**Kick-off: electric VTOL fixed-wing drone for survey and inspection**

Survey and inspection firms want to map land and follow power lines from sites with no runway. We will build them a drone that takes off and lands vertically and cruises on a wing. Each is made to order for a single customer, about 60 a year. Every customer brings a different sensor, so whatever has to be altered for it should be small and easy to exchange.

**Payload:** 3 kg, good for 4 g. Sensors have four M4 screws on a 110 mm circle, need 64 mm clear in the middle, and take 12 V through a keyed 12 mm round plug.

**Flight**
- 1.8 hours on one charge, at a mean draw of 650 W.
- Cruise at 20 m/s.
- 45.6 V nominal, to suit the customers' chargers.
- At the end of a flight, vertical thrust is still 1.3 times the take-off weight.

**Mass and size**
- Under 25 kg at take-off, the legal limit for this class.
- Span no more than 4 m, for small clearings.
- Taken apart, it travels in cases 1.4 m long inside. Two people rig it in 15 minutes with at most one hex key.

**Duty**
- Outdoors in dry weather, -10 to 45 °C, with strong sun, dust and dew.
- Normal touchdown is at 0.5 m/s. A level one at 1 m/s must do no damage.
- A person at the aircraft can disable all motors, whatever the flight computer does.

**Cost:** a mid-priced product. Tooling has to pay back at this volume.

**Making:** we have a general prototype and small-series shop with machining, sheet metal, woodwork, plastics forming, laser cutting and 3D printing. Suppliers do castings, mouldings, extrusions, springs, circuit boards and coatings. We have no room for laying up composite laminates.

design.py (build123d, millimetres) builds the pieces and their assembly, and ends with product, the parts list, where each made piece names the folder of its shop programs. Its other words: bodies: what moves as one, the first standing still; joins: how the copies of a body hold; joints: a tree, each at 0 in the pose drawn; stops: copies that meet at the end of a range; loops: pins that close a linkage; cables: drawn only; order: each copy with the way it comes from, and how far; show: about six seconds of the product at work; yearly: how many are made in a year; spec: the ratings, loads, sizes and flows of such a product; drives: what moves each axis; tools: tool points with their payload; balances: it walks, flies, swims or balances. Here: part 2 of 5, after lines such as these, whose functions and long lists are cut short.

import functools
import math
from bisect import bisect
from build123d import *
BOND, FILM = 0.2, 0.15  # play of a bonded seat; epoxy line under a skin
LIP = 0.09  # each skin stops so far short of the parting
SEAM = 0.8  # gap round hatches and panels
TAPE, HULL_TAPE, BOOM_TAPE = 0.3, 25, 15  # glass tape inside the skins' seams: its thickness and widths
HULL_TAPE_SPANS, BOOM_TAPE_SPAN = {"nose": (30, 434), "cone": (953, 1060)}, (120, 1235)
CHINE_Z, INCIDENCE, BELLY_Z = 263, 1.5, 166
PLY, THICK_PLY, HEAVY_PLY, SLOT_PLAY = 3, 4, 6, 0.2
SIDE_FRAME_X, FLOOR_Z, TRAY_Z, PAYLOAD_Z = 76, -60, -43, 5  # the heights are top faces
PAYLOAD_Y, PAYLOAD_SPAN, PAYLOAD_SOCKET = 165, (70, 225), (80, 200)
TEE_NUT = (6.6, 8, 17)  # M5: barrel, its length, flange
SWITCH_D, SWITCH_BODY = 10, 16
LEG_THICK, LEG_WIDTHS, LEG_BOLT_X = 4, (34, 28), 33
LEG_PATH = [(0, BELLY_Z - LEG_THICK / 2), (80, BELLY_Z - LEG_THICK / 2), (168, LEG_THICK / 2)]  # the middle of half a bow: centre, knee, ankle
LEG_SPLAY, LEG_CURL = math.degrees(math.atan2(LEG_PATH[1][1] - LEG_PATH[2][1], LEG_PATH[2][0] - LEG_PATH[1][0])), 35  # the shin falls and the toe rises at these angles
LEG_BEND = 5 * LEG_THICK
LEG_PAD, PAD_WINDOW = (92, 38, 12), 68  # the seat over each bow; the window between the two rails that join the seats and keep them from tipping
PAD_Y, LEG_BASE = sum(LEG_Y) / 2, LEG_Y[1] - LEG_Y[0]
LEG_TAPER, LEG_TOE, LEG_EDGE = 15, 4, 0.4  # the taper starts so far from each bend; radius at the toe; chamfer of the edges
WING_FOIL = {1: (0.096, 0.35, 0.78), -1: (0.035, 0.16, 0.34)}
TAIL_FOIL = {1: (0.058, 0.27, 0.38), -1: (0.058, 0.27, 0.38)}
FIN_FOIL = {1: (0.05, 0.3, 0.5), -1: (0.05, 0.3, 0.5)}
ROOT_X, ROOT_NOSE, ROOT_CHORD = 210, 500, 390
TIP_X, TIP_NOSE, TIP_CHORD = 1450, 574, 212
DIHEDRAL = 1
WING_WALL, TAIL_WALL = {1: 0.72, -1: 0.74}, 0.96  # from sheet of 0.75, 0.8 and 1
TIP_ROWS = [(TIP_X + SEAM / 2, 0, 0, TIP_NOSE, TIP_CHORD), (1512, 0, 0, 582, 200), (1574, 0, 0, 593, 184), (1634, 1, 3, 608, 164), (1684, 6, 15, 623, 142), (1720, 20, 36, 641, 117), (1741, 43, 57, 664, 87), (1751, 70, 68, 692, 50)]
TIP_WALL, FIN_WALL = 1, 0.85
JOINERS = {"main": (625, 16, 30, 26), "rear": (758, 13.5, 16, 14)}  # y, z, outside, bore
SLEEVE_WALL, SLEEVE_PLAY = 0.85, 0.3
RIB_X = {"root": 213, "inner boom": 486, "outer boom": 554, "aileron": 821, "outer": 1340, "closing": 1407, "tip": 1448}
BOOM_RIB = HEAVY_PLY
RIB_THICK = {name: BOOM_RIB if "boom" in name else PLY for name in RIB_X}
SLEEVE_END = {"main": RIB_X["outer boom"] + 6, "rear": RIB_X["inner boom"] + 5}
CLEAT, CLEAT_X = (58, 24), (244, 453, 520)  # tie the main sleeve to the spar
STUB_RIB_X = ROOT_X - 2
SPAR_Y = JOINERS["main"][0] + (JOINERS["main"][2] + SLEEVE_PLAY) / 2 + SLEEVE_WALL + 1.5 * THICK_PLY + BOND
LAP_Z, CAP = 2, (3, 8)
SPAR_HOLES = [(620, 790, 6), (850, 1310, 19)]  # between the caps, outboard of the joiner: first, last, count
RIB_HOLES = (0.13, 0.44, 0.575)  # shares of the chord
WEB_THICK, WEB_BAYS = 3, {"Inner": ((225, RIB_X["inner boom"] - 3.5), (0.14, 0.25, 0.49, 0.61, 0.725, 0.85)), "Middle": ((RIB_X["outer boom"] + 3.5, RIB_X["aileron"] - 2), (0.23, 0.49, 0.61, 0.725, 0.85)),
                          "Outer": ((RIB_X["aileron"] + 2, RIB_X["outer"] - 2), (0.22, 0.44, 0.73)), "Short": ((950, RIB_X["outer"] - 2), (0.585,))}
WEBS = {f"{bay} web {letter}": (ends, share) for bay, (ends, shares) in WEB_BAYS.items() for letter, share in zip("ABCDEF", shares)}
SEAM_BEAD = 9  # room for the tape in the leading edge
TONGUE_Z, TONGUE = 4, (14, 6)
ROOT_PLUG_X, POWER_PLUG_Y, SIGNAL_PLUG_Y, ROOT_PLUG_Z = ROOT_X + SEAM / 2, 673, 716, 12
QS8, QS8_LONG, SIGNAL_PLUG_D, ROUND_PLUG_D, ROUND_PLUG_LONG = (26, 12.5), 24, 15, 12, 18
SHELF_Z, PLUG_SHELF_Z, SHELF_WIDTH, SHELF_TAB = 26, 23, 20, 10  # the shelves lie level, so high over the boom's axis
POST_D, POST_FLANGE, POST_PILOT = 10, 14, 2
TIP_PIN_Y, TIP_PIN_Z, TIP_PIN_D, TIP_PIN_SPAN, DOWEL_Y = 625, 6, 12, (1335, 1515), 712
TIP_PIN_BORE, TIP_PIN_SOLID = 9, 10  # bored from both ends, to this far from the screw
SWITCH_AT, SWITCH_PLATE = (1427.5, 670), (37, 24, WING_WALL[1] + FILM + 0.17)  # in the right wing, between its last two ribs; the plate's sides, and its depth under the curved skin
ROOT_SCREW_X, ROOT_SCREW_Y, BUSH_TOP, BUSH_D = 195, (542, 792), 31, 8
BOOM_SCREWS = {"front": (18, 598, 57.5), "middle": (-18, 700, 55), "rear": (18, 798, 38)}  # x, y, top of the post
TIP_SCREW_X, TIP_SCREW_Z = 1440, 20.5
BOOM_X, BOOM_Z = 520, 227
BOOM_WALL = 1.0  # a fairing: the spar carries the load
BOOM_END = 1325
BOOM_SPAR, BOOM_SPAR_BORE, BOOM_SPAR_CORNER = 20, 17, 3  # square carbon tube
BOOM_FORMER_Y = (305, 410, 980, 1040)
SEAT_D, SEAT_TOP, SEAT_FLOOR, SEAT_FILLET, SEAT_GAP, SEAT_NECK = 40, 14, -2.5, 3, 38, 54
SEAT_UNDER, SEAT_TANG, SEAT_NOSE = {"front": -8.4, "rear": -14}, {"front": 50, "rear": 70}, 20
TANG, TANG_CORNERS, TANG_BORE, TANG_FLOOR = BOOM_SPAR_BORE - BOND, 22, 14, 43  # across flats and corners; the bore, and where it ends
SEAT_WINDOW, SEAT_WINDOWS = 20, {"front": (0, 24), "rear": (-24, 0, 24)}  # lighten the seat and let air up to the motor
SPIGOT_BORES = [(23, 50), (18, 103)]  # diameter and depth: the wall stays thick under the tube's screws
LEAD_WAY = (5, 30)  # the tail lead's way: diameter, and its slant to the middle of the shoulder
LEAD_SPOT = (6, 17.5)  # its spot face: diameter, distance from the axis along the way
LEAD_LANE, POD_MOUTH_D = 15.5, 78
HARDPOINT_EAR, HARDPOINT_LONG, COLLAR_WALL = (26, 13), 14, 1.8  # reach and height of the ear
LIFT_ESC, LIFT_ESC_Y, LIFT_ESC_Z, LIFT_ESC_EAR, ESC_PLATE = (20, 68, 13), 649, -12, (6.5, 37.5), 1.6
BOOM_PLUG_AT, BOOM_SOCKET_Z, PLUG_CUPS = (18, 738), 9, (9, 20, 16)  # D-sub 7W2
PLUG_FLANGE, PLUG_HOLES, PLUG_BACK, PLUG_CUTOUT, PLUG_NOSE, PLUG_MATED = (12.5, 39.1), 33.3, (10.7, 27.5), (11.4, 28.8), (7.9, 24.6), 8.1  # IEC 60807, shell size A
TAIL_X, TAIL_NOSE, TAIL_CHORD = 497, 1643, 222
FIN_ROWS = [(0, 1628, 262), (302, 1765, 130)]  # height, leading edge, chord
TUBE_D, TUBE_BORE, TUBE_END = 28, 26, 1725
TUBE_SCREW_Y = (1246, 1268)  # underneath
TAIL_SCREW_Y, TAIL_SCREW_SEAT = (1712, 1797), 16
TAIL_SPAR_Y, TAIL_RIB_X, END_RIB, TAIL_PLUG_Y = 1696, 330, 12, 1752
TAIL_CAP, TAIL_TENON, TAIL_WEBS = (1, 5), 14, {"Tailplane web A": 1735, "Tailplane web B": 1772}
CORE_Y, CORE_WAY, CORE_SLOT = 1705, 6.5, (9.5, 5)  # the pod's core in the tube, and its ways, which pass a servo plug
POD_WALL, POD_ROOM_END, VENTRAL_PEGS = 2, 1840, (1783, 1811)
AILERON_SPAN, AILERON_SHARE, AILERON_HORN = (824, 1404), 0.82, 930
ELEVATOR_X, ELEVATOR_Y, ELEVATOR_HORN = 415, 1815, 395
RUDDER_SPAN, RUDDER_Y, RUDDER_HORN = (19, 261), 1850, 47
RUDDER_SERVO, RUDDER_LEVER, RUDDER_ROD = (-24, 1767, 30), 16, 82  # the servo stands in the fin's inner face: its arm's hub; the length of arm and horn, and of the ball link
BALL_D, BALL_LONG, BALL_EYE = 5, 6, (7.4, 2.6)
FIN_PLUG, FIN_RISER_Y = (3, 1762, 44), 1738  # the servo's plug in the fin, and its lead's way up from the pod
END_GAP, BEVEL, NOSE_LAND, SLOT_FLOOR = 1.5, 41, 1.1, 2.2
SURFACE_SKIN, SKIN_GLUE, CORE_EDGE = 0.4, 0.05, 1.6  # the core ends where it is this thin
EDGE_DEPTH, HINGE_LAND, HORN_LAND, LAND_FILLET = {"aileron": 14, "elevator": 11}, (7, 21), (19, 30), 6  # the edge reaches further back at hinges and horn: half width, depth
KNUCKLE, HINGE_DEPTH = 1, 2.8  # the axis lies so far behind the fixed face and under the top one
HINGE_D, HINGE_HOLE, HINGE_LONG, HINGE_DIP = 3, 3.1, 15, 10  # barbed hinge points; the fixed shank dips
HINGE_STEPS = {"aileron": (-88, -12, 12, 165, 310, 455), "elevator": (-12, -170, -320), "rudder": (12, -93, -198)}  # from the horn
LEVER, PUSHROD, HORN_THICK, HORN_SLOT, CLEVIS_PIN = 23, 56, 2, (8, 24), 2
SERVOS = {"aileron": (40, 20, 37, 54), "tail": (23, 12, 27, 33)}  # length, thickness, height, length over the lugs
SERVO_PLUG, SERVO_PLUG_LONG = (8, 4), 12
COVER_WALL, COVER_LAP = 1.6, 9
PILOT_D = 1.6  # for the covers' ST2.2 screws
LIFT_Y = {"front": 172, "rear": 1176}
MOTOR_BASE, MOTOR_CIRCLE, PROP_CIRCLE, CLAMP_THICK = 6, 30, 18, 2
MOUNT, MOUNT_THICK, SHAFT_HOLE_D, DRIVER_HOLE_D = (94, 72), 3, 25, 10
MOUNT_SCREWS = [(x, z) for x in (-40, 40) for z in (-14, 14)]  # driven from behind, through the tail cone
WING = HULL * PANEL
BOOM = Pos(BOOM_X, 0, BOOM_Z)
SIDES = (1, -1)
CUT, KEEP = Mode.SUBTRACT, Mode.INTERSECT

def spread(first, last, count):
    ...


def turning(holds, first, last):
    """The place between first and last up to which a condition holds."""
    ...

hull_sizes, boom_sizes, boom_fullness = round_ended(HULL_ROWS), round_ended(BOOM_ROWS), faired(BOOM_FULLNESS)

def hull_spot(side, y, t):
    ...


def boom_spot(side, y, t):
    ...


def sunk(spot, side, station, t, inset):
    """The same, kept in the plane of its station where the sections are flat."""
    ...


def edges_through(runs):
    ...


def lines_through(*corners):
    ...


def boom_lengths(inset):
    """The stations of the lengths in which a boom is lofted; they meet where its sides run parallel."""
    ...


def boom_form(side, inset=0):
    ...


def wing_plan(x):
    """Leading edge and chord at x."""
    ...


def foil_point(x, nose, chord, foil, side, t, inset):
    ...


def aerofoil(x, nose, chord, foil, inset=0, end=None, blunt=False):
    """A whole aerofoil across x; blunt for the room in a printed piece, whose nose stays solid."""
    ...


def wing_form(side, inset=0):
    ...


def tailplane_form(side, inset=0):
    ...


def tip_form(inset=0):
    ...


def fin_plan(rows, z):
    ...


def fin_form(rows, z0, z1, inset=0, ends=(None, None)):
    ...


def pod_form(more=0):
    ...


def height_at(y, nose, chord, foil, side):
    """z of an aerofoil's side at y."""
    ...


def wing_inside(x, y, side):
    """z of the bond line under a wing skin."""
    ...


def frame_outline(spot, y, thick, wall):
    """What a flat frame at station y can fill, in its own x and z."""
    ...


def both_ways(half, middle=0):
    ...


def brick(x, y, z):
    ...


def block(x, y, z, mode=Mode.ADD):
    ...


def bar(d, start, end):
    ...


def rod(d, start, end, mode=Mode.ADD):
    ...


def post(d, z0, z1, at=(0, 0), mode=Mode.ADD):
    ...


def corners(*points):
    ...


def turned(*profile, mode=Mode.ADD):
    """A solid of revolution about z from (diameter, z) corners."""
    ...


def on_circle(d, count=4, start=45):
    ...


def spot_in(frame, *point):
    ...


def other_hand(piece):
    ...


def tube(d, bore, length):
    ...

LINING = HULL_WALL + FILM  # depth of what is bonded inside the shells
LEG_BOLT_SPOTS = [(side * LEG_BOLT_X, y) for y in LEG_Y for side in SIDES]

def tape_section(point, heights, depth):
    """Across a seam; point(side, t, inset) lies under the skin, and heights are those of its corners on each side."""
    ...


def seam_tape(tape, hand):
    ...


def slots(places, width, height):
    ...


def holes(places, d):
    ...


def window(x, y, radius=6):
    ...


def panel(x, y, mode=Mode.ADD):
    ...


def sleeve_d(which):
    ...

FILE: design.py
def make_payload_plate():
    edge = []
    for y in spread(*PAYLOAD_SPAN, 8):
        edge.append(Vector(sunk(hull_spot, 1, y, math.asin(PAYLOAD_Z / hull_sizes(y)[1]) / math.pi, LINING + TAPE + FILM).X, y))
    other = [Vector(-p.X, p.Y) for p in edge[::-1]]
    with BuildPart() as part:
        with BuildSketch():
            add(Face(Wire(edges_through([edge, [edge[-1], other[0]], other, [other[-1], edge[0]]]))))
            holes([(0, PAYLOAD_Y)], 64)
            holes([(x, PAYLOAD_Y + y) for x, y in on_circle(110)], 4.5)
            holes([PAYLOAD_SOCKET], ROUND_PLUG_D + BOND)
        extrude(amount=-THICK_PLY)
    return part.part


def make_leg_pad():
    with BuildPart() as part:
        with BuildSketch():
            with Locations((0, PAD_Y)):
                RectangleRounded(LEG_PAD[0], LEG_BASE + LEG_PAD[1], 5)
                Ellipse(PAD_WINDOW / 2, (LEG_BASE - LEG_PAD[1]) / 2, mode=CUT)
            holes(LEG_BOLT_SPOTS, TEE_NUT[0])
        extrude(amount=LEG_PAD[2])
    return part.part


def make_leg_bow():
    (wide, narrow), (centre, knee, ankle), radius = LEG_WIDTHS, LEG_PATH, LEG_BEND + LEG_THICK / 2
    shin, run = Pos(knee[0], 0, knee[1]) * Rot(0, LEG_SPLAY, 0), math.dist(knee, ankle)
    with BuildPart() as part:
        with BuildSketch(Plane.XZ):
            with BuildLine():
                toe = CenterArc((ankle[0] + radius * math.tan(math.radians(LEG_SPLAY / 2)), ankle[1] + radius), radius, 270 - LEG_SPLAY, LEG_SPLAY + LEG_CURL)
                FilletPolyline(centre, knee, toe @ 0, radius=radius)
            trace(line_width=LEG_THICK)
        extrude(amount=wide / 2, both=True)
        for side in SIDES:
            extrude(shin * corners((LEG_TAPER, side * wide / 2), (run - LEG_TAPER, side * narrow / 2), (run + 50, side * narrow / 2), (run + 50, side * wide), (LEG_TAPER, side * wide)), 50, both=True, mode=CUT)
        fillet(part.faces().sort_by(Axis.X)[-1].edges().sort_by(SortBy.LENGTH)[:2], LEG_TOE)
        chamfer([edge for edge in part.edges() if abs(edge.center().Y) > 1 and abs(edge.length - LEG_THICK) > 0.01], LEG_EDGE)
        post(5.5, BELLY_Z - 10, BELLY_Z + 1, (LEG_BOLT_X, 0), CUT)
        mirror(about=Plane.YZ)
    return part.part


def make_motor_mount():
    with BuildPart() as part:
        with BuildSketch():
            RectangleRounded(*MOUNT, 22)
            holes(on_circle(MOTOR_CIRCLE), 4.5)
            holes(MOUNT_SCREWS, 5.4)  # for M4 clinch nuts
            holes([(0, 0), *on_circle(50, start=0)], 15)
        extrude(amount=-MOUNT_THICK)
    return part.part


def make_root_block():
    with BuildPart() as part:
        block((-13, STUB_RIB_X - (PLY + BOND) / 2 - ROOT_SCREW_X), both_ways(10), (-1.5, 13))
        block((-11, 20), both_ways(TONGUE[0] / 2 + 0.3), both_ways(TONGUE[1] / 2 + 0.2, TONGUE_Z), CUT)
        post(BUSH_D + BOND, -2, 14, mode=CUT)
    return part.part


def chamfered(d, z0, z1, edge):
    return [(d - 2 * edge, z0), (d, z0 + edge), (d, z1 - edge), (d - 2 * edge, z1)]


BUSH = chamfered(BUSH_D, 0, BUSH_TOP - TONGUE_Z - TONGUE[1] / 2, 0.3)


def make_root_bush():
    with BuildPart() as part:
        turned((5.5, 0), *BUSH, (5.5, BUSH[-1][1]))
    return part.part


# ---------------------------------------------------------------- control linkages

def face_plane(point, a, b):
    """The plane of a straight run, x along the span from a to b; point(span, y) lies on it."""
    origin, along = point(*a), point(*b) - point(*a)
    return Plane(origin, along, along.cross(point(a[0], a[1] + 20) - origin))


def wing_point(side):
    return lambda x, y: Vector(x, y, height_at(y, *wing_plan(x), WING_FOIL, side))


def tail_point(side):
    return lambda x, y: Vector(x, y, height_at(y, TAIL_NOSE, TAIL_CHORD, TAIL_FOIL, side))


def fin_point(side):
    return lambda z, y: Vector(height_at(y, *fin_plan(FIN_ROWS, z), FIN_FOIL, side), y, z)


def aileron_line(x):
    return x, wing_plan(x)[0] + AILERON_SHARE * wing_plan(x)[1]


def linkage(point, a, b, servo):
    """Frames of a surface's hinge, at its horn, and of its servo's bay in the opposite skin: x along the hinge, y aft."""
    hinge = face_plane(point(1), a, b).location * Pos(0, 0, -HINGE_DEPTH)
    skin = face_plane(point(-1), a, b).location
    pivot, along = (skin.inverse() * hinge).position, Plane(skin.inverse() * hinge).x_dir
    rise = SERVOS[servo][1] / 2 - pivot.Z
    ahead = math.sqrt(PUSHROD ** 2 - rise ** 2)
    return hinge, skin * Pos(pivot.X + (ahead * along.Y - rise * along.Z) / along.X, pivot.Y - ahead, 0)


HINGE, SERVO_BAY = {}, {}
HINGE["aileron"], SERVO_BAY["aileron"] = linkage(wing_point, aileron_line(AILERON_HORN), aileron_line(AILERON_SPAN[1]), "aileron")
HINGE["elevator"], SERVO_BAY["elevator"] = linkage(tail_point, (ELEVATOR_HORN, ELEVATOR_Y), (ELEVATOR_X, ELEVATOR_Y), "tail")
HINGE["rudder"] = face_plane(fin_point(1), (RUDDER_HORN, RUDDER_Y), (RUDDER_SPAN[0], RUDDER_Y)).location * Pos(0, 0, -HINGE_DEPTH)
FIN_SERVO = Pos(*RUDDER_SERVO) * Rot(0, 180, 0)
# The fixed face ahead of each hinge stands square to the chord
HINGE_POST = {name: Plane(at.position, Plane(at).x_dir, Plane(at).x_dir.cross(up.cross(Plane(at).x_dir))).location
              for (name, at), up in zip(HINGE.items(), (Vector(0, 0, 1), Vector(0, 0, 1), Vector(1, 0, 0)))}


def servo_seat(name, kind):
    """The servo's place in its bay, with its axis parallel to the hinge."""
    along = Plane(SERVO_BAY[name].inverse() * HINGE[name]).x_dir
    return Pos(0, 0, SERVOS[kind][1] / 2) * Rot(0, -math.degrees(math.asin(along.Z)), math.degrees(math.asin(along.Y)))


def servo_layout(kind):
    """In the bay's frame: the case's x and y, the lugs' x and y, the window's x and y, the lug screws' y and z."""
    length, thick, height, lugs = SERVOS[kind]
    middle, top = (thick - length) / 2, -5
    screws = [(middle + way * (lugs + length) / 4, z) for way in SIDES for z in ((-5, 5) if kind == "aileron" else (0,))]
    return (top - height, top), both_ways(length / 2, middle), (top - 9, top - 7), both_ways(lugs / 2, middle), (top - height - 7, 6), both_ways(lugs / 2 + 1.5, middle), screws


def servo_plug_seat(kind):
    """The servo's plug stands on a rib of the cover, beside the case's foot."""
    case_x, case_y = servo_layout(kind)[:2]
    return case_x[0] - 4, sum(case_y) / 2, 3


def cover_screws(kind):
    x, y = servo_layout(kind)[4:6]
    return [(x[i] + a * 3.5, y[j] + b * 3.5) for i, a in enumerate((-1, 1)) for j, b in enumerate((-1, 1))]


@functools.cache
def bay_outline(kind, more=0):
    x, y = servo_layout(kind)[4:6]
    with BuildSketch() as sketch, Locations((sum(x) / 2, sum(y) / 2)):
        RectangleRounded(x[1] - x[0] + 2 * more, y[1] - y[0] + 2 * more, 3 + more / 3)
    return sketch.sketch.face()


def bay_window(name, kind):
    return Solid.extrude(Pos(0, 0, -2) * SERVO_BAY[name] * bay_outline(kind), (0, 0, 5))


def behind_hinge(name):
    return HINGE_POST[name] * brick(both_ways(1000), (-KNUCKLE, 100), both_ways(50))


def bevel_plane(hinge):
    return Plane(hinge * Rot(BEVEL, 0, 0) * Pos(0, KNUCKLE, 0) * Rot(-90, 0, 0))


@functools.cache
def horn_outline():
    with BuildSketch() as sketch, Locations((0, sum(HORN_SLOT) / 2)):
        SlotCenterToCenter(HORN_SLOT[1] - HORN_SLOT[0], HORN_THICK + BOND, rotation=90)
    return sketch.sketch.face()


def horn_slot(at):
    add(at * Solid.extrude(Pos(0, 0, HINGE_DEPTH - SLOT_FLOOR) * horn_outline(), (0, 0, -25)), mode=CUT)


def nose_land(at):
    add(at * brick(both_ways(1000), (-10, NOSE_LAND), both_ways(20)), mode=CUT)


def hinge_hole(way):
    return Rot(HINGE_DIP * (way < 0), 0, 0) * bar(HINGE_HOLE, (0, -way, 0), (0, way * (HINGE_LONG + 0.5), 0))


def hinge_holes(at, name, way=1):
    add([at * Pos(x, 0, 0) * hinge_hole(way) for x in HINGE_STEPS[name]], mode=CUT)


def hinge_notches(places, z):
    """The hinge points pass a rear spar, to their blocks."""
    for x in places:
        panel(both_ways((HINGE_D + SLOT_PLAY) / 2, x), (z - 2.6, z + 10), CUT)


def make_control_horn(lever):
    root = HINGE_DEPTH - SLOT_FLOOR - BOND / 2
    with BuildPart() as part:
        with BuildSketch(Plane.YZ):
            Polygon((HORN_SLOT[1], root), (HORN_SLOT[0], root), (HORN_SLOT[0], 9 - lever), (-2.3, 1.9 - lever), (2, -2.2 - lever), (HORN_SLOT[1], 13 - lever), align=None)
            with Locations((0, -lever)):
                Circle(3.2)
                Circle((CLEVIS_PIN + 0.1) / 2, mode=CUT)
        extrude(amount=HORN_THICK / 2, both=True)
    return part.part


def make_ball_link():
    """Its front eye lies across x, for the servo's arm, and its rear one across z, for the horn."""
    with BuildPart() as part:
        rod(2, (0, 8, 0), (0, RUDDER_ROD - 8, 0))
        for y, way, axis in ((0, 1, Vector(1, 0, 0)), (RUDDER_ROD, -1, Vector(0, 0, 1))):
            middle = Vector(0, y, 0)
            rod(BALL_EYE[0], middle - axis * BALL_EYE[1] / 2, middle + axis * BALL_EYE[1] / 2)
            rod(4, (0, y + way * 3, 0), (0, y + way * 16, 0))
            with Locations(Plane(middle, z_dir=axis)):
                Sphere(BALL_D / 2 + 0.03, mode=CUT)
    return part.part


def make_link_ball():
    with BuildPart() as part:
        Sphere(BALL_D / 2)
        post(3.4, *both_ways(BALL_LONG / 2))
        post(2.1, *both_ways(BALL_LONG / 2), mode=CUT)
    return part.part


def make_pushrod():
    with BuildPart() as part:
        rod(2.5, (0, 14, 0), (0, PUSHROD - 14, 0))
        for y, way in ((0, 1), (PUSHROD, -1)):
            block(both_ways(2.4), (y - way * 2.4, y + way * 12), both_ways(2.2))
            block(both_ways(HORN_THICK / 2 + 0.15), (y - way * 3, y + way * 9), both_ways(3), CUT)
            rod(CLEVIS_PIN, (-2.4, y, 0), (2.4, y, 0), CUT)
            rod(4.2, (0, y + way * 12, 0), (0, y + way * 18, 0))
    return part.part


def make_servo_case(kind):
    case_x, case_y, lug_x, lug_y, _, _, screws = servo_layout(kind)
    thick = SERVOS[kind][1]
    with BuildPart() as part:
        block(case_x, case_y, both_ways(thick / 2))
        fillet(part.edges().filter_by(Axis.X), 1.5)
        block(lug_x, lug_y, both_ways(thick / 2 - 1))
        rod(thick - 2, (case_x[1], 0, 0), (case_x[1] + 1.5, 0, 0))
        rod(5.1, (case_x[1] - 8, 0, 0), (0, 0, 0), CUT)
        for y, z in screws:
            rod(2.4, (lug_x[0], y, z), (lug_x[1], y, z), CUT)
    return part.part


def make_servo_arm(lever):
    with BuildPart() as part:
        with BuildSketch(Plane.YZ):
            Circle(4.5)
            Polygon((4, 0), (-4, 0), (-2.6, -lever), (2.6, -lever), align=None)
            with Locations((0, -lever)):
                Circle(2.8)
                Circle((CLEVIS_PIN + 0.1) / 2, mode=CUT)
        extrude(amount=HORN_THICK / 2, both=True)
        rod(5, (-12.9, 0, 0), (2.5, 0, 0))
    return part.part


def make_servo_cover(kind):
    _, case_y, lug_x, lug_y, _, _, screws = servo_layout(kind)
    thick, plate, seat = SERVOS[kind][1], bay_outline(kind, COVER_LAP - 1), servo_seat("aileron" if kind == "aileron" else "elevator", kind)
    with BuildPart() as part:
        extrude(plate, -COVER_WALL)
        for inner, outer, way in zip(case_y, lug_y, (-1, 1)):
            add(seat * brick((lug_x[0] - 8, lug_x[0]), (inner + way * 0.2, outer + way * 0.8), (-0.5 - thick / 2, thick / 2 - 1)))
        for y, z in screws:
            add(seat * bar(1.7, (lug_x[0] - 8, y, z), (lug_x[0], y, z)), mode=CUT)
        x, y, z = servo_plug_seat(kind)
        block(both_ways(SERVO_PLUG[1] / 2, x), (y - SERVO_PLUG_LONG, y), (0, z))
        block(both_ways(2), (-thick / 2 - 5, thick / 2 + 7), (-2, 0), CUT)
        for at in cover_screws(kind):
            post(2.5, -2, 0, at, CUT)
    return part.part


def make_right_servo_cover(kind):
    return other_hand(make_servo_cover(kind))


def make_servo_frame(kind):
    outer, inner = bay_outline(kind, COVER_LAP), bay_outline(kind)
    with BuildPart() as part:
        with BuildSketch():
            add(outer)
            add(inner, mode=CUT)
            holes(cover_screws(kind), PILOT_D)
        extrude(amount=THICK_PLY / 2, both=True)
    return part.part


def make_hinge_point(way):
    """way -1: the fixed half, with the fork and the pin; 1: the moving half, with the eye."""
    barbs = [(HINGE_D / 2 - notch, y) for y in spread(4, HINGE_LONG - 2, 5) for notch in (0.4, 0)]
    with BuildPart() as part:
        revolve(corners(*[(r, way * y) for r, y in [(0, 1.5), (HINGE_D / 2, 1.5), (HINGE_D / 2, 2.5), *barbs, (0.7, HINGE_LONG), (0, HINGE_LONG)]]), Axis.Y)
        for x in [both_ways(0.5)] if way > 0 else [(-1.2, -0.55), (0.55, 1.2)]:
            rod(2.6 if way > 0 else 2, (x[0], 0, 0), (x[1], 0, 0))
            block(x, (0, way * 2), both_ways(0.85))
        rod(0.8 + 0.05 * (way > 0), (-1.2, 0, 0), (1.2, 0, 0), CUT if way > 0 else Mode.ADD)
    return part.part


def make_hinge_block():  # bears on the rear spar's front face
    with BuildPart() as part:
        block(both_ways(7), (-KNUCKLE - THICK_PLY - BOND / 2, -HINGE_LONG), (-5.6, 1.9))
        add(hinge_hole(-1), mode=CUT)
    return part.part


# ---------------------------------------------------------------- ailerons and elevator

# Each one's own frame: x along its trailing edge, z out of its top face; its hinge line in that frame, and the places of horns and hinges along it
SURFACE = {"aileron": Plane(HINGE["aileron"].position, wing_point(1)(TIP_X, TIP_NOSE + TIP_CHORD) - wing_point(1)(ROOT_X, ROOT_NOSE + ROOT_CHORD), Plane(HINGE["aileron"]).z_dir).location,
           "elevator": HINGE["elevator"] * Pos(-ELEVATOR_HORN, 0, 0)}
HINGE_LINE = {"aileron": SURFACE["aileron"].inverse() * HINGE["aileron"], "elevator": Location()}
HORN_X = {"aileron": [0], "elevator": both_ways(ELEVATOR_HORN)}
HINGE_X = {"aileron": HINGE_STEPS["aileron"], "elevator": [side * (ELEVATOR_HORN + x) for side in SIDES for x in HINGE_STEPS["elevator"]]}


def skin_frame(name, side):
    """On the trailing edge of the upper or lower face, with y aft along that face and z up."""
    x = sum(AILERON_SPAN) / 2
    point, end = (wing_point, sum(wing_plan(x))) if name == "aileron" else (tail_point, TAIL_NOSE + TAIL_CHORD)
    edge, ahead = (spot_in(SURFACE[name].inverse(), *point(side)(x, y)) for y in (end, end - 30))
    return Pos(0, edge.Y, edge.Z) * Rot(math.degrees(math.atan2(edge.Z - ahead.Z, edge.Y - ahead.Y)), 0, 0)


@functools.cache
def surface_wedge(name, inset):
    """The surface's body, inset under both faces, and bevelled at the hinge."""
    span = AILERON_SPAN if name == "aileron" else both_ways(ELEVATOR_X)
    section = corners(*[spot_in(skin_frame(name, side), -600, y, -side * inset) for side in SIDES for y in (-70, 0)[::side]])
    wedge = Solid.extrude(section, (1200, 0, 0)) & SURFACE[name].inverse() * brick(span, (600, 1900), both_ways(40))
    return wedge.split(bevel_plane(HINGE_LINE[name])).cut(HINGE_LINE[name] * brick(both_ways(1000), (-30, NOSE_LAND), both_ways(20)))


@functools.cache
def edge_back(name):
    """The line on which leading edge and core meet."""
    depth = EDGE_DEPTH[name]
    lands = [(x, *HORN_LAND) for x in HORN_X[name]] + [(x, *HINGE_LAND) for x in HINGE_X[name] if min(abs(x - horn) for horn in HORN_X[name]) > HORN_LAND[0]]
    points = [(x + way * (half + deep - y), y) for x, half, deep in sorted(lands) for way in (-1, 1) for y in (deep, depth)[::way]]
    box = (HINGE_LINE[name].inverse() * surface_wedge(name, 0)).bounding_box()
    with BuildLine() as line:
        FilletPolyline((box.min.X - 25, depth), *points, (box.max.X + 25, depth), radius=LAND_FILLET)
    return HINGE_LINE[name] * line.wire()


def behind_edge(name):
    back = edge_back(name)
    a, b, aft = back @ 0, back @ 1, Vector(0, 80, 0)
    return Solid.extrude(Pos(0, 0, -20) * Face(Wire([*back.edges(), *lines_through(b, b + aft, a + aft, a)])), (0, 0, 40))


@functools.cache
def make_leading_edge(name):
    wedge, core = surface_wedge(name, SURFACE_SKIN + SKIN_GLUE), behind_edge(name)
    with BuildPart() as part:
        add(wedge)
        add(core, mode=CUT)
        for x in HORN_X[name]:
            horn_slot(HINGE_LINE[name] * Pos(x, 0, 0))
        add([HINGE_LINE[name] * Pos(x, 0, 0) * hinge_hole(1) for x in HINGE_X[name]], mode=CUT)
    return part.part


@functools.cache
def make_surface_core(name):
    inset, under = SURFACE_SKIN + SKIN_GLUE, skin_frame(name, -1)
    wedge, core = surface_wedge(name, inset), behind_edge(name)
    end = spot_in(under, 0, turning(lambda y: HINGE_DEPTH - inset - spot_in(under, 0, y, inset).Z > CORE_EDGE, -30, 0), inset).Y
    with BuildPart() as part:
        add(wedge)
        add(Pos(0, FILM, 0) * core, mode=KEEP)
        block(both_ways(600), (end, 100), both_ways(20), CUT)
    return part.part


def skin_seat(name, side):
    return skin_frame(name, side) * Pos(0, 0, -side * SURFACE_SKIN / 2)


def make_surface_skin(name, side):
    flat = skin_frame(name, side).inverse()
    face = max((f for f in (flat * surface_wedge(name, 0)).faces() if side * f.normal_at().Z > 0.99), key=lambda f: f.area)
    with BuildPart() as part:
        with BuildSketch():
            add(face)
            for x in HORN_X[name] if side < 0 else ():
                horn = flat * HINGE_LINE[name] * Pos(x, 0, 0)
                Polygon(*[tuple(spot_in(horn, way * (HORN_THICK + 1) / 2, y, 0))[:2] for way in SIDES for y in (-5, HORN_SLOT[1] + 1)[::way]], align=None, mode=CUT)
        extrude(amount=SURFACE_SKIN / 2, both=True)
    return part.part


# ---------------------------------------------------------------- wing

BOOM_IN_WING = WING.inverse() * BOOM
AILERON_BAY = (AILERON_SPAN[0] - END_GAP, AILERON_SPAN[1] + END_GAP)
BOOM_PLUGS = [(side * BOOM_PLUG_AT[0], BOOM_PLUG_AT[1]) for side in SIDES]


def on_wing(x, y):
    """A frame on the upper wing skin: x along the span, z outward."""
    point = wing_point(1)
    along, aft = point(x + 8, y) - point(x - 8, y), point(x, y + 8) - point(x, y - 8)
    return Plane(point(x, y), along, along.cross(aft)).location


SWITCH = on_wing(*SWITCH_AT)  # as on the left; the switch stands at its mirror image


@functools.cache
def plug_window():
    with BuildSketch() as sketch:
        RectangleRounded(PLUG_FLANGE[0] + 3, PLUG_FLANGE[1] + 3, 2.5)
    return sketch.sketch.face()


def wing_openings(side):
    """The routed openings of a wing skin, seen from above."""
    def disc(d):
        return Face(Wire.make_circle(d / 2))

    def over(x, y):
        near = spot_in(BOOM_IN_WING, x, y, 0)
        at = spot_in(BOOM_IN_WING, x, y, wing_inside(near.X, near.Y, side) - near.Z)
        return Pos(at.X, at.Y)
    posts = [("post hole", over(x, y) * disc(POST_D + 0.6)) for x, y, _ in BOOM_SCREWS.values()]
    if side > 0:
        return [*posts, ("tip screw hole", Pos(TIP_SCREW_X, TIP_PIN_Y) * disc(BUSH_D + 0.6))]
    return posts + [("plug window", over(*at) * plug_window()) for at in BOOM_PLUGS]


def wing_skin(side):
    cutters = [behind_hinge("aileron") & brick(AILERON_BAY, (600, 1000), both_ways(40))]
    cutters += [Solid.extrude(face, (0, 0, side * 50)) for _, face in wing_openings(side)]
    if side < 0:
        cutters.append(bay_window("aileron", "aileron"))
    with BuildPart() as part:
        add(wing_form(side))
        block((ROOT_X + SEAM, TIP_X), (400, 1000), (side * LIP, side * 60), KEEP)
        add(wing_form(side, WING_WALL[side]), mode=CUT)
        add(cutters, mode=CUT)
    return part.part


@functools.cache
def make_left_upper_wing_skin():
    return wing_skin(1)


@functools.cache
def make_left_lower_wing_skin():
    return wing_skin(-1)


def make_right_upper_wing_skin():
    with BuildPart() as part:
        add(make_left_upper_wing_skin())
        add(SWITCH * bar(SWITCH_D + 0.5, (0, 0, -5), (0, 0, 5)), mode=CUT)
    return other_hand(part.part)


def make_switch_plate():  # takes the push on the arming switch
    with BuildPart() as part:
        with BuildSketch():
            Rectangle(*SWITCH_PLATE[:2])
            holes([(0, 0)], SWITCH_D + 0.5)
        extrude(amount=-PLY)
    return part.part


def make_right_lower_wing_skin():
    return other_hand(make_left_lower_wing_skin())


def root_openings(drop, play):
    """What passes the root joint, in a rib that lies higher by drop."""
    slots([(y, TONGUE_Z - drop) for y in ROOT_SCREW_Y], TONGUE[0] + play, TONGUE[1] + play)
    slots([(POWER_PLUG_Y, ROOT_PLUG_Z - drop)], *QS8)
    holes([(SIGNAL_PLUG_Y, ROOT_PLUG_Z - drop)], SIGNAL_PLUG_D + BOND)


def rib_outline(x, inset, end):
    return Plane.YZ.to_local_coords(aerofoil(0, *wing_plan(x), WING_FOIL, inset, end))


def make_stub_rib():
    with BuildPart() as part:
        with BuildSketch(Plane.YZ):
            add(rib_outline(ROOT_X, LINING, ROOT_NOSE + 0.95 * ROOT_CHORD))
            root_openings(0, 0.4)
            for which, (y, z, _, _) in JOINERS.items():
                holes([(y, z)], sleeve_d(which) + BOND)
        extrude(amount=PLY / 2, both=True)
    return part.part


CAP_Y = SPAR_Y + (THICK_PLY + CAP[0] + BOND) / 2
CAP_SPAN = (RIB_X["root"] + 2, RIB_X["tip"] - 2)
SHELVES = [*[(y, SHELF_Z) for _, y, _ in BOOM_SCREWS.values()], (BOOM_PLUG_AT[1], PLUG_SHELF_Z)]


def cap_z(x, side):
    """The middle of a spar cap."""
    a, b = (wing_inside(end, CAP_Y, side) - side * (CAP[1] / 2 + 0.1) for end in CAP_SPAN)
    return a + (b - a) * (x - CAP_SPAN[0]) / (CAP_SPAN[1] - CAP_SPAN[0])

def make_rib(name):
    x = RIB_X[name]
    (nose, chord), drop = wing_plan(x), (x - ROOT_X) * math.tan(math.radians(DIHEDRAL))
    end = aileron_line(x)[1] - KNUCKLE - THICK_PLY - 0.8 if AILERON_SPAN[0] < x < AILERON_SPAN[1] else nose + chord - 12
    with BuildPart() as part:
        with BuildSketch(Plane.YZ):
            add(rib_outline(x + RIB_THICK[name] / 2, WING_WALL[1] + FILM, end))
            panel(both_ways(SEAM_BEAD, nose), both_ways(20), CUT)
            panel(both_ways((THICK_PLY + SLOT_PLAY) / 2, SPAR_Y), (-30, LAP_Z), CUT)
            for side in SIDES if CAP_SPAN[0] < x < CAP_SPAN[1] else ():
                panel((SPAR_Y + 1, CAP_Y + (CAP[0] + SLOT_PLAY) / 2), (cap_z(x, side) - side * (CAP[1] + SLOT_PLAY) / 2, side * 50), CUT)
            for which, (y, z, _, _) in JOINERS.items():
                if x < SLEEVE_END[which]:
                    holes([(y, z - drop)], sleeve_d(which) + BOND)
            if name == "root":
                root_openings(drop, 0)
            else:
                for y in [nose + share * chord for share in RIB_HOLES[::2 if x > TIP_PIN_SPAN[0] else 1]]:
                    top, low = (wing_inside(x, y, side) for side in SIDES)
                    holes([(y, (top + low) / 2)], min(round(top - low - 11), 18))
            if "boom" in name:
                slots([tuple(spot_in(BOOM_IN_WING, x - BOOM_X, y, z))[1:] for y, z in SHELVES], SHELF_TAB, THICK_PLY + 2 * BOND)
            if x > TIP_PIN_SPAN[0]:
                holes([(TIP_PIN_Y, TIP_PIN_Z)], TIP_PIN_D + 0.3)
            if name == "tip":
                holes([(DOWEL_Y, TIP_PIN_Z)], 4.3)
        extrude(amount=RIB_THICK[name] / 2, both=True)
    return part.part


def make_main_spar():
    ends = (RIB_X["root"] - PLY / 2, RIB_X["tip"] + PLY / 2)
    with BuildPart() as part:
        with BuildSketch(Plane.XZ):
            Polygon(*[(x, wing_inside(x, SPAR_Y + THICK_PLY / 2, side)) for side in (-1, 1) for x in ends[::-side]], align=None)
            for name, x in RIB_X.items():
                panel(both_ways((RIB_THICK[name] + SLOT_PLAY) / 2, x), (LAP_Z - BOND, 50), CUT)
            for x in (x for run in SPAR_HOLES for x in spread(*run)):
                holes([(x, (cap_z(x, 1) + cap_z(x, -1)) / 2)], math.floor(cap_z(x, 1) - cap_z(x, -1) - CAP[1]))
        extrude(amount=THICK_PLY / 2, both=True)
    return part.part


REAR_SPAR = HINGE_POST["aileron"] * Pos(0, -KNUCKLE - THICK_PLY / 2, 0)


def make_rear_spar():
    ends = [aileron_line(x) for x in (AILERON_BAY[0] + 0.4, AILERON_BAY[1] - 0.2)]
    points = [spot_in(REAR_SPAR.inverse(), x, y - KNUCKLE, wing_inside(x, y - KNUCKLE - 0.5, side)) for side in (-1, 1) for x, y in ends[::-side]]
    with BuildPart() as part:
        with BuildSketch(Plane.XZ):
            Polygon(*[(p.X, p.Z) for p in points], align=None)
            hinge_notches(HINGE_STEPS["aileron"], 0)
        extrude(amount=THICK_PLY / 2, both=True)
    return part.part


def web_ends(name):
    ends, share = WEBS[name]
    return [Vector(x, wing_plan(x)[0] + share * wing_plan(x)[1]) for x in ends]


def make_web(name):
    a, b = web_ends(name)
    outline = [((end - a).length, side * min(side * wing_inside(end.X, y, side) for y in both_ways(WEB_THICK / 2, end.Y))) for side in (-1, 1) for end in (a, b)[::-side]]
    with BuildPart() as part:
        with BuildSketch(Plane.XZ):
            Polygon(*outline, align=None)
        extrude(amount=WEB_THICK / 2, both=True)
    return part.part


def make_wing_tape(hand):
    heights = {1: spread(0.5, 7, 5), -1: spread(0.4, 3, 4)}
    return seam_tape(Solid.make_loft([tape_section(lambda side, t, inset: foil_point(x, *wing_plan(x), WING_FOIL, side, t, inset), heights, WING_WALL[-1] + FILM) for x in spread(ROOT_X + 2, TIP_X - 2, 6)]), hand)


def make_spar_cap():
    with BuildPart() as part:
        block(both_ways(CAP[0] / 2), both_ways(CAP[1] / 2), (0, CAP_SPAN[1] - CAP_SPAN[0]))
    return part.part


def make_joiner(which):
    return tube(*JOINERS[which][2:], 2 * (SLEEVE_END[which] - PLY) - 1)


def make_sleeve(which, centre):
    return tube(sleeve_d(which), JOINERS[which][2] + SLEEVE_PLAY, 2 * ROOT_X - 1 if centre else SLEEVE_END[which] - ROOT_X - 1)


def make_sleeve_cap(which):
    with BuildPart() as part:
        post(JOINERS[which][2] + 0.1, -PLY, 0)
    return part.part


def make_sleeve_cleat():
    with BuildPart() as part:
        with BuildSketch(Plane.XZ):
            RectangleRounded(*CLEAT, 3)
        extrude(amount=THICK_PLY / 2, both=True)
    return part.part


def shelf_blank(width):
    half = (RIB_X["outer boom"] - RIB_X["inner boom"]) / 2 - BOND
    panel(both_ways(half - BOOM_RIB / 2), both_ways(width / 2))
    panel(both_ways(half + BOOM_RIB / 2), both_ways(SHELF_TAB / 2))


def make_post_shelf():
    with BuildPart() as part:
        with BuildSketch():
            shelf_blank(SHELF_WIDTH)
            holes([(BOOM_SCREWS["front"][0], 0)], 5.5)
        extrude(amount=THICK_PLY / 2, both=True)
    return part.part


def plug_seats():
    """The cut-outs and pilot holes for two D-subs."""
    for x, _ in BOOM_PLUGS:
        block(both_ways(PLUG_CUTOUT[0] / 2, x), both_ways(PLUG_CUTOUT[1] / 2), both_ways(40), CUT)
        for y in both_ways(PLUG_HOLES / 2):
            post(PILOT_D, 0, 40, (x, y), CUT)


def make_plug_shelf():
    with BuildPart() as part:
        with BuildSketch(Plane.XY.offset(PLUG_SHELF_Z)):
            shelf_blank(PLUG_FLANGE[1] + 2)
            slots([(side * 32, 18) for side in SIDES], 8, 18)  # clear of the rear sleeve's end
        extrude(amount=THICK_PLY / 2, both=True)
        with BuildSketch(Plane.XY.offset(PLUG_SHELF_Z)), Locations(*[(x, 0) for x, _ in BOOM_PLUGS]):
            RectangleRounded(PLUG_FLANGE[0] + 1.5, PLUG_FLANGE[1] + 1, 2)
        extrude(amount=BOOM_SOCKET_Z + PLUG_MATED - PLUG_SHELF_Z)
        plug_seats()
    return part.part


def post_profile(name):
    """From its flange on the shelf. The thumb screw clamps post, shelf and foot onto the boom's hardpoint."""
    long = (SHELF_Z - BOOM_SPAR / 2 + POST_PILOT if name == "foot" else BOOM_SCREWS[name][2] - SHELF_Z) - THICK_PLY / 2
    return [(POST_FLANGE, 0), (POST_FLANGE, 2), (POST_D, 2), (POST_D, long - 0.5), (POST_D - 1, long)]


def make_post(name):
    outside = post_profile(name)
    with BuildPart() as part:
        turned((5.5, 0), *outside, (5.5, outside[-1][1]))
    return part.part


def make_root_tongue():
    shoulder = RIB_X["root"] + PLY / 2 + 0.1 - ROOT_SCREW_X
    with BuildPart() as part:
        with BuildSketch() as sketch:
            panel((-9, shoulder), both_ways(TONGUE[0] / 2))
            chamfer(sketch.vertices().group_by(Axis.X)[0], 2)
            panel((shoulder, shoulder + 8), both_ways(18))
            Circle(2.5, mode=CUT)
        extrude(amount=TONGUE[1] / 2, both=True)
    return part.part


def make_tip_block():
    span = (RIB_X["closing"] + (PLY + BOND) / 2 - TIP_SCREW_X, RIB_X["tip"] - (PLY + BOND) / 2 - TIP_SCREW_X)
    with BuildPart() as part:
        block(span, both_ways(8), both_ways(8))
        post(8, 0, TIP_SCREW_Z - TIP_PIN_Z)
        rod(TIP_PIN_D + 0.3, (span[0], 0, 0), (span[1], 0, 0), CUT)
        post(4.5, -8, 20, mode=CUT)
    return part.part


TIP_PIN = chamfered(TIP_PIN_D, *(x - TIP_SCREW_X for x in TIP_PIN_SPAN), 0.5)


def make_tip_pin():
    with BuildPart() as part:
        turned((0, TIP_PIN[0][1]), *TIP_PIN, (0, TIP_PIN[-1][1]))
        for _, end in (TIP_PIN[0], TIP_PIN[-1]):
            post(TIP_PIN_BORE, math.copysign(TIP_PIN_SOLID, end), end, mode=CUT)
        rod(4, (-6, 0, 0), (6, 0, 0), CUT)
    return part.part


@functools.cache
def make_left_wing_tip():
    face = TIP_ROWS[0][0]
    webs = [brick((TIP_X, face + 2), (500, 900), both_ways(40)), brick((TIP_X, TIP_PIN_SPAN[1] + 2), both_ways(TIP_PIN_D / 2 + 2, TIP_PIN_Y), both_ways(40)),
            brick((TIP_X, face + 20), both_ways(4, DOWEL_Y), both_ways(40)), brick((face + 40, 1660), both_ways(0.5, 680), both_ways(40))]
    with BuildPart() as part:
        add(tip_form())
        add(tip_form(TIP_WALL).cut(*webs), mode=CUT)
        add([bar(d, (TIP_X, y, TIP_PIN_Z), (end, y, TIP_PIN_Z)) for d, y, end in ((TIP_PIN_D + BOND, TIP_PIN_Y, TIP_PIN_SPAN[1]), (4.1, DOWEL_Y, face + 18), (14, 660, face + 5))], mode=CUT)
    return part.part


def make_right_wing_tip():
    return other_hand(make_left_wing_tip())


# ---------------------------------------------------------------- booms

LIFT = {end: Pos(0, y, SEAT_FLOOR) for end, y in LIFT_Y.items()}
LIFT_ESC_X = (BOOM_SPAR + LIFT_ESC[0] + BOND) / 2
BOOM_SPAR_SPAN = (LIFT_Y["front"] + SEAT_NECK, LIFT_Y["rear"] - SEAT_NECK)
TUBE_START = LIFT_Y["rear"] + SEAT_NECK
COLLAR = BOOM_SPAR + BOND + 2 * COLLAR_WALL


def boom_blank(side):
    add(boom_form(side))
    block(both_ways(80), (0, BOOM_END), (side * LIP, side * 50), KEEP)
    add(boom_form(side, BOOM_WALL), mode=CUT)


def boom_openings(side):
    """The routed openings of a boom skin, seen from above."""
    with BuildSketch() as sketch:
        if side > 0:
            with Locations(*[(0, y) for y in LIFT_Y.values()]):
                Circle(POD_MOUTH_D / 2)
            with Locations(*BOOM_PLUGS):
                RectangleRounded(PLUG_FLANGE[0] + 3, PLUG_FLANGE[1] + 3, 2.5)
            with Locations(*[at[:2] for at in BOOM_SCREWS.values()]):
                Circle(POST_D / 2 + 0.5)
        else:
            with Locations(*[(way * LIFT_ESC_X, LIFT_ESC_Y) for way in SIDES]):
                RectangleRounded(LIFT_ESC[0] + 2, 2 * LIFT_ESC_EAR[1] + 8, 2.5)
            with Locations(*[(x, middle + y) for middle in LIFT_Y.values() for x, y in on_circle(MOTOR_CIRCLE)], *[(0, y) for y in TUBE_SCREW_Y]):
                Circle(4.5)
    return sketch.sketch


@functools.cache
def make_left_upper_boom_skin():
    openings = boom_openings(1)
    with BuildPart() as part:
        boom_blank(1)
        extrude(openings, 40, mode=CUT)
    return part.part


def make_right_upper_boom_skin():
    return other_hand(make_left_upper_boom_skin())


def make_lower_boom_skin():
    openings = boom_openings(-1)
    with BuildPart() as part:
        boom_blank(-1)
        extrude(openings, -40, mode=CUT)
    return part.part


def make_boom_tape(hand):
    heights, lengths = dict.fromkeys(SIDES, spread(1, BOOM_TAPE / 2, 4)), [[y for y in length if y > BOOM_TAPE_SPAN[0]] for length in boom_lengths(BOOM_WALL)[:-2]]
    *rest, last = (Solid.make_loft([tape_section(lambda side, t, inset: sunk(boom_spot, side, y, t, inset), heights, BOOM_WALL + FILM) for y in length]) for length in lengths)
    return seam_tape((last & brick(both_ways(80), BOOM_TAPE_SPAN, both_ways(20))).fuse(*rest, glue=True), hand)


def make_boom_spar():
    with BuildPart() as part:
        with BuildSketch(Plane.XZ.offset(-BOOM_SPAR_SPAN[1])):
            RectangleRounded(BOOM_SPAR, BOOM_SPAR, BOOM_SPAR_CORNER)
            RectangleRounded(BOOM_SPAR_BORE, BOOM_SPAR_BORE, BOOM_SPAR_CORNER / 2, mode=CUT)
        extrude(amount=BOOM_SPAR_SPAN[1] - BOOM_SPAR_SPAN[0])
    return part.part


def spar_seat():
    RectangleRounded(BOOM_SPAR + BOND, BOOM_SPAR + BOND, 2.2, mode=CUT)


def make_boom_former():
    with BuildPart() as part:
        with BuildSketch(Plane.XZ):
            add(frame_outline(boom_spot, BOOM_FORMER_Y[1], PLY, BOOM_WALL))
            spar_seat()
            for side in SIDES:
                window((side * (LEAD_LANE - 2.3), side * 30), both_ways(BOOM_TAPE / 2 + 1), 2)
        extrude(amount=PLY / 2, both=True)
    return part.part


def seat_profile(end):
    """One bar, along z: the tang for the spar at the high end, and on the rear seat the tail tube's spigot at the low one."""
    tip, spigot, tail = SEAT_NECK + SEAT_TANG[end], TUBE_BORE - 0.15, LIFT_Y["rear"] - BOOM_END
    low = [(SEAT_D - 2, -SEAT_NOSE), (SEAT_D, 1 - SEAT_NOSE)]
    if end == "rear":
        low = [(spigot - 2, tail), (spigot, tail + 1), (spigot, -SEAT_NECK), (TUBE_D + 1, -SEAT_NECK), (SEAT_D, -SEAT_GAP - 1)]
    return [*low, (SEAT_D, SEAT_GAP + 1), (TANG_CORNERS, SEAT_NECK), (TANG_CORNERS, tip - 3), (TANG - 1, tip)]


LEAD_WAYS = [Pos(0, 0, -SEAT_NECK) * Rot(0, side * (90 - LEAD_WAY[1]), 0) for side in SIDES]


def make_motor_seat(end):  # y is up
    outside = seat_profile(end)
    (_, low), (_, tip), flats = outside[0], outside[-1], (SEAT_NECK - SEAT_FILLET, 200)
    with BuildPart() as part:
        turned((0, low), *outside, (0, tip))
        block(both_ways(SEAT_D), (SEAT_UNDER[end], SEAT_TOP), (low, tip), KEEP)
        cuts = [(Plane.YZ, (SEAT_FLOOR, 30), (-SEAT_GAP, SEAT_GAP))]
        cuts += [(plane, (side * TANG / 2, side * 30), flats) for plane in (Plane.YZ, Plane.XZ) for side in SIDES]
        for plane, across, along in cuts:
            with BuildSketch(plane), Locations((sum(across) / 2, sum(along) / 2)):
                RectangleRounded(abs(across[1] - across[0]), along[1] - along[0], SEAT_FILLET)
            extrude(amount=SEAT_D, both=True, mode=CUT)
        post(TANG_BORE, TANG_FLOOR, tip, mode=CUT)
        for z in SEAT_WINDOWS[end]:
            rod(SEAT_WINDOW, (0, -20, z), (0, 0, z), CUT)
        for x, z in on_circle(MOTOR_CIRCLE):
            rod(4.5, (x, -20, z), (x, 0, z), CUT)
        if end == "rear":
            for d, depth in SPIGOT_BORES:
                post(d, low, low + depth, mode=CUT)
            for d, start in ((LEAD_WAY[0], 4), LEAD_SPOT):
                add([at * bar(d, (0, 0, start), (0, 0, 30)) for at in LEAD_WAYS], mode=CUT)
            for y in TUBE_SCREW_Y:
                rod(4, (0, 0, LIFT_Y[end] - y), (0, -20, LIFT_Y[end] - y), CUT)
    return part.part


def hardpoint_outline():
    """A collar round the spar, with an ear for the thumb screw."""
    half, (reach, high), top = COLLAR / 2, HARDPOINT_EAR, BOOM_SPAR / 2
    with BuildSketch() as sketch:
        Polygon((-half, -half), (half, -half), (half, top - high), (reach, top - high), (reach, top), (half + 0.5, top), (half - 3, half), (-half, half), align=None)
        fillet([v for v in sketch.vertices() if v.X < reach - 1], 2.2)
        spar_seat()
    return sketch.sketch.face()


def make_boom_hardpoint():
    outline, x, top = hardpoint_outline(), BOOM_SCREWS["front"][0], BOOM_SPAR / 2
    with BuildPart() as part:
        extrude(Plane.XZ * outline, HARDPOINT_LONG / 2, both=True)
        post(5, -top, top, (x, 0), CUT)
        post(POST_D + BOND, top - POST_PILOT, top + 2, (x, 0), CUT)
    return part.part


def make_controller_hanger():
    x, half = LIFT_ESC_X - LIFT_ESC_EAR[0], LIFT_ESC_EAR[1] - LIFT_ESC[1] / 2 - 0.5
    with BuildPart() as part:
        with BuildSketch(Plane.XZ):
            RectangleRounded(COLLAR, COLLAR, 2)
            panel(both_ways(x + 3), (LIFT_ESC_Z, LIFT_ESC_Z + 7))
            spar_seat()
        extrude(amount=half, both=True)
        for side in SIDES:
            post(PILOT_D, LIFT_ESC_Z, 0, (side * x, 0), CUT)
    return part.part


def make_plug_bracket():
    with BuildPart() as part:
        with BuildSketch(Plane.XZ):
            RectangleRounded(COLLAR - 0.6, COLLAR, 2)
            panel(both_ways(BOOM_PLUG_AT[0] + 7.5), (BOOM_SOCKET_Z - 7, BOOM_SOCKET_Z))
            spar_seat()
        extrude(amount=PLUG_FLANGE[1] / 2 + 0.5, both=True)
        plug_seats()
    return part.part


def make_socket_bush():
    return tube(SPIGOT_BORES[0][0] - BOND, ROUND_PLUG_D + BOND, 10)


def make_tail_tube():
    with BuildPart() as part:
        rod(TUBE_D, (0, TUBE_START, 0), (0, TUBE_END, 0))
        rod(TUBE_BORE, (0, TUBE_START, 0), (0, TUBE_END, 0), CUT)
        rod(4.5, (-20, TAIL_SCREW_Y[0], 0), (20, TAIL_SCREW_Y[0], 0), CUT)
        for y in TUBE_SCREW_Y:
            post(4.5, -20, 0, (0, y), CUT)
    return part.part


# ---------------------------------------------------------------- tail

TAIL_LINING = TAIL_WALL + FILM
FIN_STUB = TAIL_X - BOOM_X + BOND


def tail_inside(y):
    return height_at(y, TAIL_NOSE, TAIL_CHORD, TAIL_FOIL, 1) - TAIL_LINING


def make_tailplane_skin(side):
    cutters = [behind_hinge("elevator") & brick(both_ways(ELEVATOR_X + END_GAP), (1700, 1900), both_ways(30))]
    if side < 0:
        cutters += [bay_window("elevator", "tail"), bay_window("elevator", "tail").mirror(Plane.YZ)]
    with BuildPart() as part:
        add(tailplane_form(side))
        block(both_ways(TAIL_X), (1600, 1900), (side * LIP, side * 30), KEEP)
        add(tailplane_form(side, TAIL_WALL), mode=CUT)
        add(cutters, mode=CUT)
    return part.part


TAIL_REAR_SPAR_Y = HINGE["elevator"].position.Y - KNUCKLE - THICK_PLY / 2
TAIL_SPAR_HALF = TAIL_X - END_RIB
TAIL_CAP_Y = TAIL_SPAR_Y - (THICK_PLY + TAIL_CAP[0] + BOND) / 2


def tail_rib_outline(end):
    return Plane.YZ.to_local_coords(aerofoil(0, TAIL_NOSE, TAIL_CHORD, TAIL_FOIL, TAIL_LINING, end))


def make_tailplane_spar():
    with BuildPart() as part:
        with BuildSketch(Plane.XZ):
            Rectangle(2 * TAIL_SPAR_HALF, 2 * tail_inside(TAIL_SPAR_Y - THICK_PLY / 2))
            Rectangle(2 * (TAIL_X - 1), TAIL_TENON)
        extrude(amount=THICK_PLY / 2, both=True)
    return part.part


def make_tailplane_cap():
    with BuildPart() as part:
        Box(2 * TAIL_SPAR_HALF - 2, *TAIL_CAP)
    return part.part


def make_tailplane_web(name):
    with BuildPart() as part:
        Box(2 * TAIL_RIB_X - PLY - 1, WEB_THICK, 2 * (tail_inside(TAIL_WEBS[name]) + FILM))
    return part.part


def make_tailplane_tape():
    heights = dict.fromkeys(SIDES, spread(0.5, 5, 5))
    return seam_tape(Solid.make_loft([tape_section(lambda side, t, inset: foil_point(x, TAIL_NOSE, TAIL_CHORD, TAIL_FOIL, side, t, inset), heights, TAIL_LINING) for x in both_ways(TAIL_SPAR_HALF - 1)]), 1)


def make_elevator_spar():
    with BuildPart() as part:
        with BuildSketch(Plane.XZ):
            Rectangle(2 * TAIL_SPAR_HALF, 2 * tail_inside(TAIL_REAR_SPAR_Y + 1))
            hinge_notches([side * (ELEVATOR_HORN + x) for side in SIDES for x in HINGE_STEPS["elevator"]], HINGE["elevator"].position.Z)
        extrude(amount=THICK_PLY / 2, both=True)
    return part.part


def make_tailplane_rib():
    with BuildPart() as part:
        with BuildSketch(Plane.YZ):
            add(tail_rib_outline(TAIL_REAR_SPAR_Y - (THICK_PLY + BOND) / 2))
            panel((TAIL_NOSE, TAIL_SPAR_Y + (THICK_PLY + BOND) / 2), both_ways(20), CUT)
            holes([(TAIL_SPAR_Y + step, 0) for step in (20, 56)], 10)
        extrude(amount=PLY / 2, both=True)
    return part.part


def make_elevator_bay_rib():
    with BuildPart() as part:
        with BuildSketch(Plane.YZ):
            Polygon(*[(y, side * tail_inside(y)) for side in (-1, 1) for y in (TAIL_REAR_SPAR_Y + (THICK_PLY + BOND) / 2, TAIL_NOSE + TAIL_CHORD - 16)[::-side]], align=None)
        extrude(amount=PLY / 2, both=True)
    return part.part


def make_tailplane_end_rib():
    with BuildPart() as part:
        with BuildSketch(Plane.YZ):
            add(tail_rib_outline(TAIL_NOSE + TAIL_CHORD - 14))
            holes([(y, 0) for y in TAIL_SCREW_Y], 5)
            holes([(TAIL_SPAR_Y - 16, 0), (TAIL_PLUG_Y - 20, 0)], 15)
            holes([(TAIL_SPAR_Y - 32, 0), (TAIL_PLUG_Y + 14, 0), (TAIL_PLUG_Y + 28, 0)], 9)
            slots([(TAIL_PLUG_Y, 0)], *SERVO_PLUG)
            slots([(TAIL_SPAR_Y, 0)], THICK_PLY, TAIL_TENON)
        extrude(amount=END_RIB / 2, both=True)
    return part.part


def fin_rooms():
    """What is hollow: the blade between its webs, the pod behind the tube, and the stub that meets the tailplane."""
    post_y = HINGE["rudder"].position.Y - KNUCKLE
    webs = [brick(both_ways(20), (1700, post_y - 18), both_ways(0.5, z)) for z in (80, 155, 230)]
    crests = [(fin_plan(FIN_ROWS, z)[0] + FIN_FOIL[1][1] * fin_plan(FIN_ROWS, z)[1], z) for z in (10, 250)]
    webs.append(Solid.extrude(corners(*[(-20, y + way * half, z) for way in SIDES for (y, z), half in list(zip(crests, (1.2, 0.5)))[::way]]), (40, 0, 0))
                .cut(*[bar(6, (0, 1600, z), (0, 1900, z)) for z in (74, 149, 224)]))
    webs += [HINGE_POST["rudder"] * brick(both_ways(4, x), (-HINGE_LONG - 2, 0), both_ways(20)) for x in HINGE_STEPS["rudder"]]
    bosses = [bar(10, (-30, y, 0), (30, y, 0)) for y in TAIL_SCREW_Y]
    stub = Solid.extrude(aerofoil(FIN_STUB - 1, TAIL_NOSE, TAIL_CHORD, TAIL_FOIL, 1.5, TAIL_SCREW_Y[1] - 7, True), (-FIN_STUB - 7, 0, 0))
    pillars = [brick(both_ways(30), both_ways(6, y), both_ways(20)) for y in (TAIL_SCREW_Y[0], TAIL_PLUG_Y)]
    return [fin_form(FIN_ROWS, 19, FIN_ROWS[1][0] - 2, FIN_WALL, (post_y - 2, post_y - 2)).cut(*webs),
            (pod_form(-POD_WALL) & brick(both_ways(20), (TUBE_END + 2, POD_ROOM_END), both_ways(20))).cut(*bosses), *stub.cut(pod_form(0.3), *pillars).solids()]


@functools.cache
def make_left_fin():
    case_x, case_y, lug_x, lug_y, _, _, screws = servo_layout("tail")
    rooms, half, (plug_x, plug_y, plug_z) = fin_rooms(), SERVOS["tail"][1] / 2 + 0.25, FIN_PLUG
    core = bar(TUBE_BORE - BOND, (0, CORE_Y, 0), (0, TUBE_END + 1, 0))  # keeps the screw from crushing the tube
    with BuildPart() as part:
        add(fin_form(FIN_ROWS, 0, FIN_ROWS[1][0]))
        add(pod_form())
        extrude(aerofoil(FIN_STUB, TAIL_NOSE, TAIL_CHORD, TAIL_FOIL), -FIN_STUB - 3, dir=(1, 0, 0))
        add(behind_hinge("rudder") & brick(both_ways(30), (1800, 1950), (RUDDER_SPAN[0] - END_GAP, RUDDER_SPAN[1] + END_GAP)), mode=CUT)
        add(rooms, mode=CUT)
        # The servo's seat and window, and the rib for its socket
        add(FIN_SERVO * brick((lug_x[0] - 7, lug_x[0]), (lug_y[0] - 3, lug_y[1] + 1), both_ways(half + 2)))
        add(FIN_SERVO * brick((lug_x[0] - 1, 0), (lug_y[0] - 3, lug_y[1] + 1), both_ways(half + 2)) & fin_form(FIN_ROWS, 15, 45, FIN_WALL / 2, (RUDDER_Y, RUDDER_Y)))
        add([FIN_SERVO * brick((x[0] - drop, 0), (y[0] - 0.25, y[1] + 0.25), both_ways(half)) for x, y, drop in ((case_x, case_y, 0.25), (lug_x, lug_y, 0))], mode=CUT)
        add([FIN_SERVO * bar(PILOT_D, (lug_x[0] - 8, y, z), (0, y, z)) for y, z in screws], mode=CUT)
        block((plug_x + SERVO_PLUG[1] / 2, fin_point(1)(plug_z, plug_y).X - 0.2), (plug_y - 8, plug_y), both_ways(SERVO_PLUG[0] / 2, plug_z))
        add(Rot(0, 50, 0) * bar(TUBE_D + BOND, (0, 1600, 0), (0, TUBE_END, 0)).cut(core), mode=CUT)
        for side in SIDES:
            block(both_ways(CORE_SLOT[0] / 2), (CORE_Y, TUBE_END + 3), both_ways(CORE_SLOT[1] / 2, side * CORE_WAY), CUT)
        hinge_holes(HINGE_POST["rudder"], "rudder", -1)
        post(12, 0, 22, (0, FIN_RISER_Y), CUT)
        block((FIN_STUB - 1, 0), both_ways((SERVO_PLUG[0] + BOND) / 2, TAIL_PLUG_Y), both_ways((SERVO_PLUG[1] + BOND) / 2), CUT)
        rod(10, (0, TAIL_SCREW_Y[1], 0), (TAIL_SCREW_SEAT, TAIL_SCREW_Y[1], 0))
        for y in TAIL_SCREW_Y:
            rod(8.4, (TAIL_SCREW_SEAT, y, 0), (25, y, 0), CUT)
            rod(4.5, (-30, y, 0), (30, y, 0), CUT)
        for y in VENTRAL_PEGS:
            post(4.5, -20, -5, (0, y), CUT)
    return part.part


def make_right_fin():
    return other_hand(make_left_fin())
